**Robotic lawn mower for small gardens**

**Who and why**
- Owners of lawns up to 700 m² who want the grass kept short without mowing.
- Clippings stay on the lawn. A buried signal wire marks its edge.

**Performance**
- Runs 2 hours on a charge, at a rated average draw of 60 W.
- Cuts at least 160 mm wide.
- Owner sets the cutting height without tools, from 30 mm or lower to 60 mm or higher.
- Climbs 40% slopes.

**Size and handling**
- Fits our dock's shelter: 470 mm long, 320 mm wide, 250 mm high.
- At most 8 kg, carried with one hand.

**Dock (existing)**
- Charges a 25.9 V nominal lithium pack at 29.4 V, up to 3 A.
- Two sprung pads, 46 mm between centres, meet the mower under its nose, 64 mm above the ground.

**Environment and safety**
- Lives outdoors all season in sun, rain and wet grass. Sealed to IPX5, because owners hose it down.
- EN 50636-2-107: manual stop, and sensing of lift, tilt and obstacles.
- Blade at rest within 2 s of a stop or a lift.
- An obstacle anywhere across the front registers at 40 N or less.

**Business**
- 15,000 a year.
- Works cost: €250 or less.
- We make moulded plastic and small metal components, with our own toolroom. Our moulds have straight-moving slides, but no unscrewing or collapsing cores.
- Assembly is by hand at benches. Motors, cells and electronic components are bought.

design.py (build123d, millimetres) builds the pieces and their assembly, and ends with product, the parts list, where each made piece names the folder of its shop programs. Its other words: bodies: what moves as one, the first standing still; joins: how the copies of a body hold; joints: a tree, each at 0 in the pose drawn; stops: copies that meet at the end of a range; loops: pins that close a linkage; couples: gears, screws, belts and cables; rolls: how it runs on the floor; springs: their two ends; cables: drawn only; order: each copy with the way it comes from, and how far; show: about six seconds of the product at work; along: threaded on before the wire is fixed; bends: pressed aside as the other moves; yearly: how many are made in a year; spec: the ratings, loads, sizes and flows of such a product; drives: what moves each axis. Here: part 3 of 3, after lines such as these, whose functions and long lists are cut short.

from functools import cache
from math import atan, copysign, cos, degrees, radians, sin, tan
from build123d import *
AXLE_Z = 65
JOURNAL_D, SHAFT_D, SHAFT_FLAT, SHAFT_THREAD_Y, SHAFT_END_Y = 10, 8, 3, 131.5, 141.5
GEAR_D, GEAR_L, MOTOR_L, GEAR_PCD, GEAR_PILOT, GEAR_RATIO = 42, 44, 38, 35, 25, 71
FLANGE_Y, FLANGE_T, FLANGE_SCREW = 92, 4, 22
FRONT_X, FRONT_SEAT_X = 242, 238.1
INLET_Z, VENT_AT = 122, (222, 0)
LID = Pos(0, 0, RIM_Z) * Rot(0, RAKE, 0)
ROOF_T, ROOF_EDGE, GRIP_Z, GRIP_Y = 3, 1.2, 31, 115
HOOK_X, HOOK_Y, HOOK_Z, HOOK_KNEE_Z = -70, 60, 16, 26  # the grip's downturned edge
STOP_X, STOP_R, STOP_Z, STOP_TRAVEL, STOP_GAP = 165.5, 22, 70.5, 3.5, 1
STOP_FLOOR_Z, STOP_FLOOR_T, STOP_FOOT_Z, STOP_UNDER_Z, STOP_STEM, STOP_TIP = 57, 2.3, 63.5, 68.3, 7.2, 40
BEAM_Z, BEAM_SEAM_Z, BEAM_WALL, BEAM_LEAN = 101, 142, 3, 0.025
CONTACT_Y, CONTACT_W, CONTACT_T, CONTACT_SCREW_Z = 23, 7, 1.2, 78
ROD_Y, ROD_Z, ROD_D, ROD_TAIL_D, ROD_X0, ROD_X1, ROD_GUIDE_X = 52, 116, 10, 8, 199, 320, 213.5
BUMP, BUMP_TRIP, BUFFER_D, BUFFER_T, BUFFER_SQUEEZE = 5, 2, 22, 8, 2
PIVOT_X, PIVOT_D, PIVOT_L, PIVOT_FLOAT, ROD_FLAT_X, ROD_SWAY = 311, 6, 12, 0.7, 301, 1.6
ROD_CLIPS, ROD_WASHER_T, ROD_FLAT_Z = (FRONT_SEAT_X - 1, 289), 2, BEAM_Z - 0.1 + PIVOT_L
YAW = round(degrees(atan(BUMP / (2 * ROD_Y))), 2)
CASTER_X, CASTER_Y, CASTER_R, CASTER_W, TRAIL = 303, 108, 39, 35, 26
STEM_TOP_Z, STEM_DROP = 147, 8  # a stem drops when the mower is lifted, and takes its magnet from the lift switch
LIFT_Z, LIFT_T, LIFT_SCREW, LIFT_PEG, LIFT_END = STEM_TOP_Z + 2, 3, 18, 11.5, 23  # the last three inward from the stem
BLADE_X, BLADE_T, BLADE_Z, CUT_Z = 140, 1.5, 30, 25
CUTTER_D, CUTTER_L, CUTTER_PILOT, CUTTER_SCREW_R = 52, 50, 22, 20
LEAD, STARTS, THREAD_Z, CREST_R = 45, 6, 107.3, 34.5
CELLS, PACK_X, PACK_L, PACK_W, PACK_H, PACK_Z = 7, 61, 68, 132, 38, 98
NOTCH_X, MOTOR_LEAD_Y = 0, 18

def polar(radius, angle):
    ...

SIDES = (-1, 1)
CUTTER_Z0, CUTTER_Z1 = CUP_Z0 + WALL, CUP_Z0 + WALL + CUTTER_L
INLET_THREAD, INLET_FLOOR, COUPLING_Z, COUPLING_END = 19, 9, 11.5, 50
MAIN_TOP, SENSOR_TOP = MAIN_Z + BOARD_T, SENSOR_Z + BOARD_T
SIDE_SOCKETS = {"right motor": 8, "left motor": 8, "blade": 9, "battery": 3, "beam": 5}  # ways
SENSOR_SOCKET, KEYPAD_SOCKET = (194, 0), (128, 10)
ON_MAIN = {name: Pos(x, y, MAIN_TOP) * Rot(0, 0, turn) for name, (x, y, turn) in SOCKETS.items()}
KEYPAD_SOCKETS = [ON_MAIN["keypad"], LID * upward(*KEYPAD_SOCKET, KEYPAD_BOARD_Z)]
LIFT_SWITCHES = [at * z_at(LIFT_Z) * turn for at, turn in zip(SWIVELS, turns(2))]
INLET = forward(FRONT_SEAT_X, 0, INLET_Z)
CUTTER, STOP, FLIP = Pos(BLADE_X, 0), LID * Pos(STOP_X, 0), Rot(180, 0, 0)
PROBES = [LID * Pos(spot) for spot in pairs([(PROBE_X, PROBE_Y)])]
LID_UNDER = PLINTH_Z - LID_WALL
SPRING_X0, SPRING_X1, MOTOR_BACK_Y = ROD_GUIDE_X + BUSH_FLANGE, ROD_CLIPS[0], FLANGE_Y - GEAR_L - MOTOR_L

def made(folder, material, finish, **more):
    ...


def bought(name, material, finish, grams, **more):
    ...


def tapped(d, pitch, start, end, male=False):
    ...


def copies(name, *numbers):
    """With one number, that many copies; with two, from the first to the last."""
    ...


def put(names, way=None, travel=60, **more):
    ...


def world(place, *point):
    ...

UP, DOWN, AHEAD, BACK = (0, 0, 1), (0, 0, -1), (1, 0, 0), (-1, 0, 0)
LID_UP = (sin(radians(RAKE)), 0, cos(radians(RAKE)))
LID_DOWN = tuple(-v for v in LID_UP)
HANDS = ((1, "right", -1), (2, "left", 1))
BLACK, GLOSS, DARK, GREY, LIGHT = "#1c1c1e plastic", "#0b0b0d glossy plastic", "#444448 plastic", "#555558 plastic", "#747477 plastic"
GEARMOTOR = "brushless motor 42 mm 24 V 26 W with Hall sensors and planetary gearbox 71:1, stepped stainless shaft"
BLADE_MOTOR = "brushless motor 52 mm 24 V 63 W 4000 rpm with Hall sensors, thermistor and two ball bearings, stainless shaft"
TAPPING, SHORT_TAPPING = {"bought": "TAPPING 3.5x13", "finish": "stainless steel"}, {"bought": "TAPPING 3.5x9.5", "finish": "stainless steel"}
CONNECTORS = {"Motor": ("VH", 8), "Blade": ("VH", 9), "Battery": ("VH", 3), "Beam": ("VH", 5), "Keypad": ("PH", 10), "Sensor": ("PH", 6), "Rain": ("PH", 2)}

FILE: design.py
MAIN_SOCKETS = [*copies("Motor socket", 2), *(f"{name} socket-1" for name in list(CONNECTORS)[1:])]
ALL_SOCKETS = MAIN_SOCKETS + ["Keypad socket-2", "Sensor socket-2"]

pieces = {
    "Tub": made("tub", "ASA", BLACK),
    "Lid": made("lid", "ASA", GLOSS),
    "Top cover": made("top_cover", "ASA", GLOSS),
    "Keypad housing": made("keypad_housing", "ASA", GLOSS),
    "Keypad film": made("keypad_film", "PET", "#0b0b0d clear"),  # clear film, printed black on its back except over the lamps
    "Keypad gasket": made("keypad_gasket", "foam", "black foam"),
    "Stop cap": made("stop_cap", "PC-ABS", "#e0262a plastic"),
    "Magnet carrier": made("magnet_carrier", "PC-ABS", BLACK),
    "Stop spring": made("stop_spring", "stainless steel 304", "stainless steel"),
    "Guard": made("guard", "PP-GF30", GREY),
    "Beam body": made("beam_body", "ASA", DARK),
    "Beam cap": made("beam_cap", "ASA", LIGHT),
    "Nose pad": made("nose_pad", "rubber EPDM", "black rubber"),
    "Charge contact": made("charge_contact", "stainless steel 304", "stainless steel"),
    "Bumper rod": made("bumper_rod", "stainless steel 303", "stainless steel", threads=[tapped(5, 0.8, (-ROD_D / 2, 0, PIVOT_X), (ROD_Z - ROD_FLAT_Z, 0, PIVOT_X))]),
    "Buffer": made("buffer", "rubber EPDM", "black rubber"),
    "Bumper spring": made("bumper_spring", "stainless steel 304", "stainless steel"),
    "Bush": made("bush", "acetal (POM)", "white plastic"),
    "Rod bush": made("rod_bush", "acetal (POM)", "white plastic"),
    "Right stem": made("right_stem", "stainless steel 304", "chrome"),
    "Left stem": made("left_stem", "stainless steel 304", "chrome"),
    "Caster core": made("caster_core", "PA6-GF30", BLACK),
    "Caster disc": made("caster_disc", "PA6-GF30", BLACK),
    "Caster tyre": made("caster_tyre", "rubber EPDM", "black rubber"),
    "Hub cap": made("hub_cap", "PP", BLACK),
    "Drive tyre": made("drive_tyre", "rubber NR", "black rubber"),
    "Drive rim": made("drive_rim", "PA6-GF30", BLACK),
    "Wheel hub": made("wheel_hub", "sintered stainless steel", "stainless steel"),
    "Motor flange": made("motor_flange", "PA6-GF30", BLACK),

    "Motor cup": made("motor_cup", "PBT-GF30", BLACK),  # keeps its size in the guide ring when it is damp
    "Thread insert": made("thread_insert", "acetal (POM)", "white plastic"),
    "Guide ring": made("guide_ring", "acetal (POM)", "white plastic"),
    "Drum": made("drum", "ASA", DARK),
    "Detent leaf": made("detent_leaf", "stainless spring steel 301", "stainless steel", flexible=True),
    "Shield": made("shield", "PP-GF30", DARK),
    "Blade hub": made("blade_hub", "aluminium 6061-T6", "aluminium"),
    "Blade": made("blade", "stainless spring steel 301", "stainless steel"),
    "Battery strap": made("battery_strap", "galvanised steel DX51D", "zinc steel"),
    "Battery pad": made("battery_pad", "foam", "black foam"),
    "Main board": made("main_board", "FR4", "green"),
    "Sensor board": made("sensor_board", "FR4", "green"),
    "Keypad board": made("keypad_board", "FR4", "green"),
    "Gearbox housing": bought(GEARMOTOR, "steel", "steel", 230, threads=[tapped(3, 0.5, (*polar(GEAR_PCD / 2, a), 0), (*polar(GEAR_PCD / 2, a), -7)) for a in range(0, 360, 90)]),
    "Gearbox output": bought(GEARMOTOR, "steel", "steel", 150, threads=[tapped(6, 1, (0, 0, SHAFT_END_Y - FLANGE_Y), (0, 0, SHAFT_THREAD_Y - FLANGE_Y), male=True)]),
    "Wheel stator": bought(GEARMOTOR, "steel", "blackened steel", 230),
    "Wheel rotor": bought(GEARMOTOR, "steel", "steel", 65),
    "Blade stator": bought(BLADE_MOTOR, "steel", "zinc steel", 430, threads=[tapped(4, 0.7, (*polar(CUTTER_SCREW_R, a), CUTTER_Z0), (*polar(CUTTER_SCREW_R, a), CUTTER_Z0 + 9)) for a in range(0, 360, 90)]),
    "Blade rotor": bought(BLADE_MOTOR, "steel", "steel", 165, threads=[tapped(4, 0.7, (0, 0, BLADE_Z + 0.5), (0, 0, BLADE_Z + 13.5))]),
    "Key": bought("parallel key DIN 6885 2x2x8, stainless", "stainless steel 316", "stainless steel", 0.3),
    "Battery": bought("lithium-ion battery pack 25.9 V 5 Ah, 14 cells 18650, with protection board and thermistor", "PVC", "#2463c4 plastic", 780),
    "Bearing outer ring": {"bought": "BEARING 6900"},
    "Bearing inner ring": {"bought": "BEARING 6900"},
    **dict.fromkeys(("Axle seal", "Spindle seal"), bought("shaft lip seal 10x18x4 NBR", "rubber NBR", "black rubber", 1.5)),
    "Rod wiper": bought("rod wiper seal 10x16x4 NBR", "rubber NBR", "black rubber", 1),
    "Cup wiper": bought("double-lip wiper seal 60x68x5 NBR", "rubber NBR", "black rubber", 5),
    "Lid seal": bought("EPDM sponge cord 4 mm, joined to a ring", "foam", "black foam", 7),
    "Flange O-ring": {"bought": "ORING 45x2"},
    "Screw O-ring": {"bought": "ORING 4x1"},
    "Inlet O-ring": {"bought": "ORING 13x1"},
    "Stop O-ring": {"bought": "ORING 7x1.5"},
    "Vent": bought("self-adhesive vent membrane 12 mm on a polyester carrier", "PET", "white plastic", 0.1),
    "Inlet": bought("M12 panel connector, 5 pins, 4 A, IP67, rear mounting, with leads", "brass C360", "nickel", 14, threads=[tapped(12, 1, (0, 0, INLET_THREAD), (0, 0, 0), male=True)]),
    "Inlet nut": {"bought": "ISO4035 M12x1", "finish": "stainless steel"},
    "Beam coupling": bought("M12 cable connector, 5 ways, 4 A, IP67, moulded onto its lead", "PA6", BLACK, 14, threads=[tapped(12, 1, (0, 0, COUPLING_Z), (0, 0, INLET_THREAD))]),
    "Lift switch": bought("potted Hall switch 3.3 V, 20 mT, open collector, IP67, with leads", "PA6", BLACK, 2),
    "Magnet": {"bought": "MAGNET 6x3"},  # grade N35; those of the rods go in north pole forward, so that their one-pole Hall switches are on at rest
    "Rod clip": {"bought": "DIN6799 8", "finish": "stainless steel"},
    "Stem clip": {"bought": "DIN6799 7", "finish": "stainless steel"},
    "Pivot screw": bought("shoulder screw ISO 7379 6x12, M5, stainless", "stainless steel 304", "stainless steel", 6, threads=[tapped(5, 0.8, (0, 0, -PIVOT_L - 9.5), (0, 0, -PIVOT_L), male=True)]),
    "Contact sleeve": bought("spacer sleeve 3.2x5x3, tinned brass", "brass C360", "tin", 0.3),
    "Ring terminal": bought("crimp ring terminal M3", "copper", "tin", 0.4),
    "Wide washer": bought("washer DIN 9021 M4 stainless", "stainless steel 304", "stainless steel", 0.8),
    "Wheel washer": bought("washer DIN 9021 M6 stainless", "stainless steel 304", "stainless steel", 2.8),
    # Gearbox, cutter, motor, blade and pivot screws come with a locking patch on their threads
    **{name: {"bought": size, "finish": "stainless steel"} for name, size in {
        "Wheel nut": "ISO7040 M6", "Terminal nut": "ISO10511 M3", "Gearbox screw": "ISO4762 M3x10", "Cutter screw": "ISO7380 M4x12", "Motor screw": "ISO7380 M4x10", "Blade screw": "ISO7380 M4x8",
        "Rod washer": "ISO7089 M10", "Wave washer": "DIN137 M3", "Stop screw": "TAPPING 3.5x25", "Contact screw": "ISO7380 M3x12", "Rain probe": "ISO7380 M3x20"}.items()},
    **{f"{name} screw": TAPPING for name in ("Guard", "Flange", "Drum", "Beam", "Strap", "Lid", "Cover", "Keypad")},
    **{f"{name} screw": SHORT_TAPPING for name in ("Board", "Ring", "Switch")},
    **{f"{name} socket": bought(f"JST {series} header, {ways} ways", "PA6", "white plastic", 0.3 * ways) for name, (series, ways) in CONNECTORS.items()},
    **{f"{name} plug": bought(f"JST {series} crimp housing, {ways} ways", "PA6", "white plastic", 0.2 * ways) for name, (series, ways) in CONNECTORS.items()},
}

bodies = {
    "chassis": ["Tub-1"],
    "cutting unit": ["Motor cup-1", "Spindle seal-1", "Blade stator-1", "Shield-1", *copies("Cutter screw", 2), *copies("Motor screw", 2), *copies("Screw O-ring", 9, 12)],
    "blade": ["Blade rotor-1", "Key-1", "Blade hub-1", "Wide washer-1", "Cutter screw-3", "Blade-1", *copies("Blade screw", 4)],
    "beam": ["Beam body-1", "Beam cap-1", "Nose pad-1", *copies("Beam screw", 3), *copies("Bush", 3, 6),
             *(copy for name in ("Charge contact", "Contact screw", "Contact sleeve", "Ring terminal", "Wave washer", "Terminal nut", "Lift switch", "Switch screw") for copy in copies(name, 2))],
    "stop button": ["Stop cap-1", "Magnet carrier-1", "Magnet-5", "Magnet-6", "Stop screw-1"],
    **{f"{hand} rod": [*(f"{name}-{k}" for name in ("Bumper rod", "Magnet", "Rod clip", "Rod washer", "Buffer", "Pivot screw")), f"Rod clip-{k + 2}"] for k, hand, _ in HANDS},
}
joints = [
    {"name": "height", "type": "screw", "on": "chassis", "moves": "cutting unit", "at": [BLADE_X, 0, THREAD_Z], "axis": UP, "pitch": LEAD, "range": [0, 360], "holds_by": ["Detent leaf-1", "Motor cup-1"]},  # all three leaves hold it
    {"name": "blade", "type": "hinge", "on": "cutting unit", "moves": "blade", "at": [BLADE_X, 0, CUTTER_Z0], "axis": UP},
    *({"name": f"{hand} bumper", "type": "slide", "on": "chassis", "moves": f"{hand} rod", "at": [FRONT_X, side * ROD_Y, ROD_Z], "axis": BACK, "range": [0, BUMP]} for _, hand, side in HANDS),
    {"name": "beam", "type": "hinge", "on": "right rod", "moves": "beam", "at": [PIVOT_X, -ROD_Y, ROD_FLAT_Z], "axis": UP, "range": [-YAW, YAW]},
    {"name": "stop", "type": "slide", "on": "chassis", "moves": "stop button", "at": world(STOP, 0, 0, STOP_FLOOR_Z), "axis": LID_DOWN, "range": [0, STOP_TRAVEL]},
]
joins = [
    ["Vent-1", "Tub-1", "glue"], ["Keypad film-1", "Keypad housing-1", "glue"], ["Battery pad-3", "Battery strap-1", "glue"], ["Nose pad-1", "Beam body-1", "press"],
    ["Keypad gasket-1", "Lid-1", "glue"], ["Spindle seal-1", "Motor cup-1", "press"], ["Cup wiper-1", "Tub-1", "press"], *([name, "Magnet carrier-1", "glue"] for name in copies("Magnet", 5, 6)),
    ["Stop O-ring-1", "Keypad housing-1", "press"],  # held in its recess by its own squeeze
    *([name, "Main board-1", "solder"] for name in MAIN_SOCKETS), ["Keypad socket-2", "Keypad board-1", "solder"], ["Sensor socket-2", "Sensor board-1", "solder"],
    *([name.replace("socket", "plug"), name, "press"] for name in ALL_SOCKETS),  # the plugs latch in their sockets and pull out by hand
    *([name, "Top cover-1", "glue"] for name in copies("Rain probe", 2)),  # set in sealant
]
couples, drives, drive_steps, caster_steps, wheel_steps = [], [], [], [], []
for k, hand, side in HANDS:
    out, inward, stem = (0, side, 0), (0, -side, 0), f"{hand.title()} stem-1"
    beam_bushes, wheel_bushes = copies("Bush", 2 * k + 1, 2 * k + 2), copies("Bush", 2 * k + 5, 2 * k + 6)
    (low_clip, top_clip), (inner_clip, outer_clip), magnet = copies("Stem clip", 2 * k - 1, 2 * k), copies("Stem clip", 2 * k + 3, 2 * k + 4), f"Magnet-{k + 2}"
    gearmotor = [f"{name}-{k}" for name in ("Gearbox housing", "Gearbox output", "Wheel stator", "Wheel rotor")]
    bodies[f"{hand} wheel"] = [f"{name}-{k}" for name in ("Gearbox output", "Bearing inner ring", "Wheel hub", "Drive rim", "Drive tyre", "Wheel washer", "Wheel nut", "Hub cap")]
    bodies[f"{hand} rotor"] = [f"Wheel rotor-{k}"]
    bodies[f"{hand} stem"] = [stem, low_clip, top_clip, inner_clip, outer_clip, magnet]
    bodies[f"{hand} caster"] = [f"Caster core-{k}", f"Caster disc-{k}", f"Caster tyre-{k}", f"Hub cap-{k + 2}", *wheel_bushes]
    joints += [
        {"name": f"{hand} wheel", "type": "hinge", "on": "chassis", "moves": f"{hand} wheel", "at": [0, side * FLANGE_Y, AXLE_Z], "axis": [0, 1, 0]},
        {"name": f"{hand} rotor", "type": "hinge", "on": "chassis", "moves": f"{hand} rotor", "at": [0, side * (FLANGE_Y - GEAR_L), AXLE_Z], "axis": [0, 1, 0]},
        {"name": f"{hand} swivel", "type": "turn-slide", "on": "beam", "moves": f"{hand} stem", "at": [CASTER_X, side * CASTER_Y, BEAM_Z], "axis": UP, "range": [-STEM_DROP, 0], "lifted": True, "holds_by": "load"},
        {"name": f"{hand} caster", "type": "hinge", "on": f"{hand} stem", "moves": f"{hand} caster", "at": [CASTER_X - TRAIL, side * CASTER_Y, CASTER_R], "axis": [0, 1, 0]},
    ]
    couples.append({"follows": f"{hand} rotor", "drive": f"{hand} wheel", "ratio": GEAR_RATIO, "between": [f"Wheel rotor-{k}", f"Gearbox output-{k}"], "unit": True})
    # 26 W at 4260 rpm is 0.058 N m; times 71 and 0.75 for three stages, 3.1 N m; at 2 A, 4.9 N m
    drives.append({"joint": f"{hand} wheel", "by": [f"Wheel stator-{k}", f"Wheel rotor-{k}"], "rated": 3, "peak": 4.9, "speed": 360})
    joins += [
        [f"Bearing outer ring-{k}", f"Motor flange-{k}", "press"], [f"Axle seal-{k}", f"Motor flange-{k}", "press"],
        [f"Bearing inner ring-{k}", f"Gearbox output-{k}", "press"],  # a light push fit
        [f"Drive tyre-{k}", f"Drive rim-{k}", "press"], [f"Caster tyre-{k}", f"Caster core-{k}", "press"],  # stretched on
        [f"Hub cap-{k}", f"Drive rim-{k}", "snap"], [f"Hub cap-{k + 2}", f"Caster core-{k}", "snap"],
        [f"Caster disc-{k}", f"Caster core-{k}", "weld"], [f"Magnet-{k}", f"Bumper rod-{k}", "glue"], [magnet, stem, "glue"], [f"Buffer-{k}", f"Bumper rod-{k}", "press"],
        [f"Rod wiper-{k}", "Tub-1", "press"], [f"Battery pad-{k}", "Tub-1", "glue"],
        # Each bush is also kept on its flange: by the wiper, the spring, a clip or the load
        [f"Rod bush-{k}", "Tub-1", "press"], [f"Bush-{k}", "Tub-1", "press"],
        *([bush, "Beam body-1", "press"] for bush in beam_bushes), *([bush, f"Caster core-{k}", "press"] for bush in wheel_bushes),
    ]
    drive_steps += [
        {"group": f"{hand} drive", "steps": [
            put(f"Motor flange-{k}"), put([f"Bearing outer ring-{k}", f"Bearing inner ring-{k}"], inward, 12), put(f"Flange O-ring-{k}", inward, 5),
            put(copies("Screw O-ring", 4 * k - 3, 4 * k), inward, 5), put(gearmotor, inward, 55),  # a tube backs the bearing's inner ring through the seal's empty seat
            put(copies("Gearbox screw", 4 * k - 3, 4 * k), out, 15), put(f"Axle seal-{k}", out, 45)]},  # the seal goes on over a fitting sleeve, which keeps its lip off thread, flat and shoulder
        put(f"@{hand} drive", out, 90), put(copies("Flange screw", 4 * k - 3, 4 * k), out, 20),
    ]
    caster_steps += [
        put(beam_bushes[0], DOWN, 20), put(beam_bushes[1], UP, 20),
        {"group": f"{hand} caster wheel", "steps": [put(f"Caster core-{k}"), put(f"Caster tyre-{k}", inward, 40), put(f"Caster disc-{k}", inward, 10), put(wheel_bushes[0], inward, 15), put(wheel_bushes[1], out, 25)]},
        {"group": f"{hand} caster unit", "steps": [
            put(stem), put(magnet, UP, 6), put(low_clip, BACK, 15), put(inner_clip, BACK, 15), put(f"@{hand} caster wheel", out, 35), put(outer_clip, path=[[-11, 0, 0], [0, side * 15, 0]]), put(f"Hub cap-{k + 2}", out, 20)]},
        put(f"@{hand} caster unit", DOWN, 70), put(top_clip, path=[[-12, 0, 0], [0, 0, 15]]), put(f"Lift switch-{k}", UP, 10), put(f"Switch screw-{k}", UP, 15),
    ]
    wheel_steps += [
        {"group": f"{hand} drive wheel", "steps": [put(f"Drive rim-{k}"), put(f"Drive tyre-{k}", inward, 60)]},
        put(f"Wheel hub-{k}", out, 35), put(f"@{hand} drive wheel", out, 60), put(f"Wheel washer-{k}", out, 15), put(f"Wheel nut-{k}", out, 15), put(f"Hub cap-{k}", out, 20),
    ]

order = [
    put("Tub-1"), put("Vent-1", UP, 70), put("Cup wiper-1", UP, 70),
    {"group": "inlet", "steps": [put("Inlet-1"), put("Inlet O-ring-1", AHEAD, 22)]}, put("@inlet", path=[[-21, 0, 0], [0, 0, 50]]), put("Inlet nut-1", AHEAD, 20),
    {"group": "sensors", "steps": [put("Sensor board-1"), put("Sensor socket-2", UP, 10)]}, put("@sensors", UP, 60), put(copies("Board screw", 5, 6), UP, 60), put("Sensor plug-2", UP, 60),
    put(copies("Rod bush", 2), AHEAD, 18), put(copies("Bush", 2), path=[[10, 0, 0], [0, 0, 50]]), put(copies("Rod wiper", 2), AHEAD, 10), put(copies("Bumper spring", 2), UP, 50),
    *({"group": f"rod {k}", "steps": [put(f"Bumper rod-{k}"), put(f"Magnet-{k}", BACK, 6), put(f"Buffer-{k}", AHEAD, 45), put(f"Rod washer-{k}", AHEAD, 35), put(f"Rod clip-{k + 2}", UP, 15)]} for k in (1, 2)),
    put("@rod 1", AHEAD, 90), put("@rod 2", AHEAD, 90), put(copies("Rod clip", 2), UP, 50),
    *drive_steps,
    {"group": "height adjuster", "steps": [
        put("Drum-1"), put(copies("Thread insert", 3), DOWN, 65), put(copies("Detent leaf", 3), DOWN, 60),
        {"group": "cup", "steps": [put("Motor cup-1"), put("Spindle seal-1", DOWN, 8), put(copies("Screw O-ring", 9, 12), UP, 70), put(["Blade stator-1", "Blade rotor-1"], UP, 90), put(copies("Motor screw", 2), DOWN, 20)]},
        put("@cup", DOWN, 18, lead=LEAD, at=[BLADE_X, 0, 0]), put("Guide ring-1", DOWN, 70), put(copies("Ring screw", 2), UP, 60)]},  # built upside down, and closed by the ring
    put("@height adjuster", UP, 130), put(copies("Drum screw", 4), UP, 60),
    put(copies("Battery pad", 2), UP, 70), put("Battery-1", UP, 70),
    {"group": "strap", "steps": [put("Battery strap-1"), put("Battery pad-3", DOWN, 5)]}, put("@strap", UP, 30), put(copies("Strap screw", 2), UP, 30),
    {"group": "controller", "steps": [put("Main board-1"), put(MAIN_SOCKETS, UP, 10)]}, put("@controller", UP, 30), put(copies("Board screw", 4), UP, 30),
    put(copies("Motor plug", 2), path=[[-9, 0, 0], [0, 0, 30]]), put(["Blade plug-1", "Battery plug-1", "Beam plug-1"], path=[[9, 0, 0], [0, 0, 30]]), put("Sensor plug-1", UP, 30),
    {"group": "bumper beam", "steps": [
        put("Beam body-1"), put("Nose pad-1", AHEAD, 15), put(copies("Contact sleeve", 2), BACK, 10), put(copies("Charge contact", 2), DOWN, 25), put(copies("Contact screw", 2), BACK, 15),
        *(put(copies(name, 2), path=[[away, 0, 0], [0, 0, 75]]) for name, away in (("Ring terminal", 8.2), ("Wave washer", 7.6), ("Terminal nut", 7.1))),
        *caster_steps, put("Beam cap-1", UP, 20), put(copies("Beam screw", 3), DOWN, 85)]},
    put("@bumper beam", AHEAD, 90), put(copies("Pivot screw", 2), DOWN, 45), put("Beam coupling-1", path=[[11, 0, 0], [0, 0, -35]]),
    {"group": "keypad", "steps": [put("Keypad housing-1"), put("Keypad film-1", LID_UP, 5), put("Stop O-ring-1", LID_DOWN, 40)]},
    {"group": "carrier", "steps": [put("Magnet carrier-1"), put(copies("Magnet", 5, 6), LID_UP, 10)]},
    {"group": "keys", "steps": [put("Keypad board-1"), put("Keypad socket-2", LID_DOWN, 10), put("Keypad plug-2", LID_DOWN, 10)]},
    {"group": "top", "steps": [
        put("Lid-1"), put("Keypad gasket-1", LID_UP, 35), put("@keys", LID_UP, 15), put("@keypad", LID_UP, 35), put(copies("Keypad screw", 4), LID_DOWN, 70),
        put("Stop spring-1", LID_UP, 20), put("Stop cap-1", LID_UP, 35), put("@carrier", LID_DOWN, 60), put("Stop screw-1", LID_DOWN, 60),
        put(copies("Screw O-ring", 13, 20), LID_UP, 5), put("Top cover-1", LID_UP, 55), put(copies("Cover screw", 6), LID_DOWN, 45), put(copies("Rain probe", 2), LID_UP, 30),
        put(copies("Ring terminal", 3, 4), LID_DOWN, 35), put(copies("Terminal nut", 3, 4), LID_DOWN, 35)]},
    put("Lid seal-1", LID_UP, 20), put(["Keypad plug-1", "Rain plug-1"], UP, 30),  # on their loops, while the top is held over the tub
    put("@top", LID_UP, 60), put(copies("Lid screw", 8), LID_DOWN, 70),  # at the lowest cut, the lid comes off again with only the drive wheels removed
    put("Guard-1", DOWN, 80), put(copies("Guard screw", 4), DOWN, 80),
    put("Shield-1", DOWN, 30), put(copies("Cutter screw", 2), DOWN, 40), put("Key-1", path=[[3, 0, 0], [0, 0, -25]]), put("Blade hub-1", DOWN, 30),
    put("Wide washer-1", DOWN, 15), put("Cutter screw-3", DOWN, 25), put("Blade-1", DOWN, 15), put(copies("Blade screw", 4), DOWN, 25),
    *wheel_steps,
]


def lead(d, colour, *points):
    """A cable through (body, place, direction); the body is left out on the chassis."""
    return {"d": d, "finish": f"{colour} rubber", "through": [list(p) if isinstance(p[0], str) else ["chassis", *p] for p in points]}


def plug_end(name, shift=0.0):
    """Where the wires leave a plug on the main board."""
    return world(ON_MAIN[name], 3.5, shift, 4.25) if name in SIDE_SOCKETS else world(ON_MAIN[name], 0, shift, 8.1)


# Rails
#   25.9 V (29.4 full), 10 A: battery, through the 10 A fuse F1 and the main switch Q1 of the main board, to the three motor drivers; the on key or the dock closes Q1, and the processor holds it
#   29.4 V, 3 A: charge contacts, through the 4 A fuse F2, the charge switch Q4, the diode D1 and a shunt, to the battery; the processor sees the dock, and closes Q4 from 0 to 45 C until the current tapers
#   3.3 V, 0.5 A: step-down converter U7, fed through a diode each from the main switch and from the dock, for processor, clock, radio, tilt sensor, Hall sensors and the two small boards
# Loads and inputs
#   wheel motors, 2 A peak each, and their Hall sensors: drivers U1 and U2 and the processor U5, a lead of eight cores each
#   blade motor, 6 A peak, its Hall sensors and its thermistor: driver U3 and the processor, a lead of nine cores that bows into the keypad housing as the cup rises
#   stop button: two Hall switches on the keypad board, keypad lead. One clears the run latch U6 by wire, the other tells the processor; a lost magnet or wire reads as stop
#   lift switches: beam lead, with the charge wires. Either tells the processor; both together clear the run latch by wire
#   run latch: cleared, it holds the blade's driver off and brakes the blade through a resistor (Q9), and cuts the wheels' drive signals (U11) so that their drivers short the motors, until the start key is pressed
#   keys and lamps: keypad lead.  Wire pickups and bumper switches: sensor lead.  Rain probes: two wires to the processor
COUPLING_TAIL = world(INLET, 0, 0, COUPLING_END)
cables = [
    *(lead(4, "grey", ([-6 - 6 * side, side * MOTOR_BACK_Y, AXLE_Z], (0, -side, 0)), ([-6 - 6 * side, -side * 3, AXLE_Z + 13], UP), ([-18, side * MOTOR_LEAD_Y, 138], UP), (plug_end(f"{hand} motor"), AHEAD))
      for _, hand, side in HANDS),
    lead(4.5, "grey", ("cutting unit", [BLADE_X, 0, CUTTER_Z1], UP), ([122, 0, 167], BACK), ([100, 0, 167], BACK), (plug_end("blade"), BACK)),
    lead(4, "red", ([PACK_X + PACK_L / 2, -34, 124], AHEAD), ([109, -34, 138], UP), ([95, -34, 152.8], BACK), (plug_end("battery"), BACK)),
    lead(4.5, "black", (world(INLET, 0, 0, -9), BACK), ([205, -22, 132], (-1, -1.5, 0.7)), ([178, -52, 147], (-1, -0.5, 0.2)), ([140, -60, 151], BACK), (plug_end("beam"), BACK)),
    # The beam's four leads share one sheath from the coupling to the slot that it slides in
    *(lead(2, colour, ("beam", [319.7, side * CONTACT_Y, 88], UP), ("beam", [319.5, side * 14, 118], (0, -side, 1)), ("beam", [311, side * 1.2, INLET_Z], BACK), (COUPLING_TAIL, BACK))
      for side, colour in zip(SIDES, ("black", "red"))),
    *(lead(2, "grey", ("beam", world(at, 0, LIFT_END, LIFT_T / 2), (0.6, -side, 0)), ("beam", [312, side * 70, 149], (0, -side, -0.1)), ("beam", [313, side * 42, 140], (0.1, -side, -0.3)),
           ("beam", [319, side * 12, 128], (0, -side, -0.4)), ("beam", [311, side, INLET_Z + 1], BACK), (COUPLING_TAIL, BACK)) for side, at in zip(SIDES, LIFT_SWITCHES)),
    lead(4, "grey", ([*SENSOR_SOCKET, SENSOR_TOP + 8.1], UP), ([192, 22, 142], (-0.2, 1, 0.3)), ([140, 54, 150], BACK), ([66, 60, 168], BACK), (plug_end("sensor"), DOWN)),
    lead(4, "grey", (world(KEYPAD_SOCKETS[1], 0, 0, 8.1), LID_DOWN), ([114, 12, 167.5], BACK), ([20, 8, 169], BACK), ([7, 21, 169], (0, 1, 0)), ([20, 34, 169], AHEAD), ([39, 34, 169.5], AHEAD),
         (plug_end("keypad"), DOWN)),  # with a loop that lets the lid be lifted
    *(lead(1.2, "blue", (world(at, 0, 10, LID_UNDER - 1.5), (0.4, 1, 0)), ([-4, 45 + side, 171], AHEAD), ([30, 46 + side, 171], AHEAD), ([41 - side, 57, 171], (0, 1, 0)), ([30, 68 - side, 171], BACK),
           ([-12, 64 - side, 170], (-1, -0.7, 0)), (plug_end("rain", -side), DOWN)) for side, at in zip(SIDES, PROBES)),  # with a loop of 160 that lets the lid be lifted and laid aside
]

product = {
    "name": "Robotic lawn mower",
    "yearly": 15000,
    "pieces": pieces,
    "bodies": bodies,
    "joins": joins,
    "joints": joints,
    "loops": [{"between": ["beam", "left rod"], "at": [PIVOT_X, ROD_Y, ROD_FLAT_Z], "axis": UP, "type": "slot", "along": [0, 1, 0]}],
    "couples": couples,
    "drives": [*drives, {"joint": "blade", "by": ["Blade stator-1", "Blade rotor-1"], "rated": 0.15, "peak": 0.3, "speed": 24000}],
    "stops": [
        {"joint": "height", "at": 0, "between": ["Motor cup-1", "Guide ring-1"]}, {"joint": "height", "at": 360, "between": ["Motor cup-1", "Drum-1"]},
        *(stop for k, hand, _ in HANDS for stop in (
            {"joint": f"{hand} bumper", "at": 0, "between": [f"Rod clip-{k}", "Tub-1"]}, {"joint": f"{hand} bumper", "at": BUMP, "between": [f"Buffer-{k}", "Tub-1"]},
            {"joint": f"{hand} swivel.slide", "at": 0, "between": [f"Stem clip-{2 * k - 1}", f"Bush-{2 * k + 1}"]}, {"joint": f"{hand} swivel.slide", "at": -STEM_DROP, "between": [f"Stem clip-{2 * k}", f"Bush-{2 * k + 2}"]})),
        {"joint": "stop", "at": 0, "between": ["Magnet carrier-1", "Keypad housing-1"]}, {"joint": "stop", "at": STOP_TRAVEL, "between": ["Stop cap-1", "Keypad housing-1"]},
    ],
    "bends": [[leaf, "Motor cup-1"] for leaf in copies("Detent leaf", 3)] + [[f"Buffer-{k}", other] for k in (1, 2) for other in ("Tub-1", f"Rod wiper-{k}")],
    "springs": [
        *({"copy": f"Bumper spring-{k}", "from": ["chassis", [SPRING_X0, side * ROD_Y, ROD_Z]], "to": [f"{hand} rod", [SPRING_X1, side * ROD_Y, ROD_Z]]} for k, hand, side in HANDS),
        {"copy": "Stop spring-1", "from": ["chassis", world(STOP, 0, 0, STOP_FLOOR_Z)], "to": ["stop button", world(STOP, 0, 0, STOP_UNDER_Z)]},
    ],
    "rolls": {"along": AHEAD, "wheels": [[f"{hand} {joint}", f"{tyre}-{k}"] for k, hand, _ in HANDS for joint, tyre in (("wheel", "Drive tyre"), ("caster", "Caster tyre"))]},
    "cables": cables,
    "order": order,
    "show": [
        {"move": {"height": 180}, "seconds": 1},
        {"move": {"blade": -2160, "roll": 500}, "seconds": 2, "steady": True},
        {"move": {"right bumper": BUMP, "beam": -YAW, "blade": -2520}, "seconds": 0.3},
        {"move": {"right bumper": BUMP, "beam": 0, "blade": -2700}, "seconds": 0.2},
        {"move": {"right bumper": 0, "beam": 0, "right swivel.turn": 180, "left swivel.turn": -180, "roll": 350, "blade": -3240}, "seconds": 1},
        {"move": {"right swivel.turn": 360, "left swivel.turn": -360, "roll": 650, "blade": -4320}, "seconds": 1.2},
        {"move": {"stop": STOP_TRAVEL, "blade": -4500}, "seconds": 0.4},
        {"move": {"stop": 0, "height": 0}, "seconds": 0.8},
    ],
    "spec": {"size": [420, 290, 220], "grams": 7100, "volts": 25.9, "watts": 60, "ip": 45, "run_hours": 2,  # rated IPX5, with no figure for dust
             "loads": [{"on": "Top cover-1", "newtons": 70, "way": [-0.89, 0, 0.45], "at": world(LID, HOOK_X + ROOF_T, 0, HOOK_Z + 4)}]},  # it hangs from the grip's hook
}
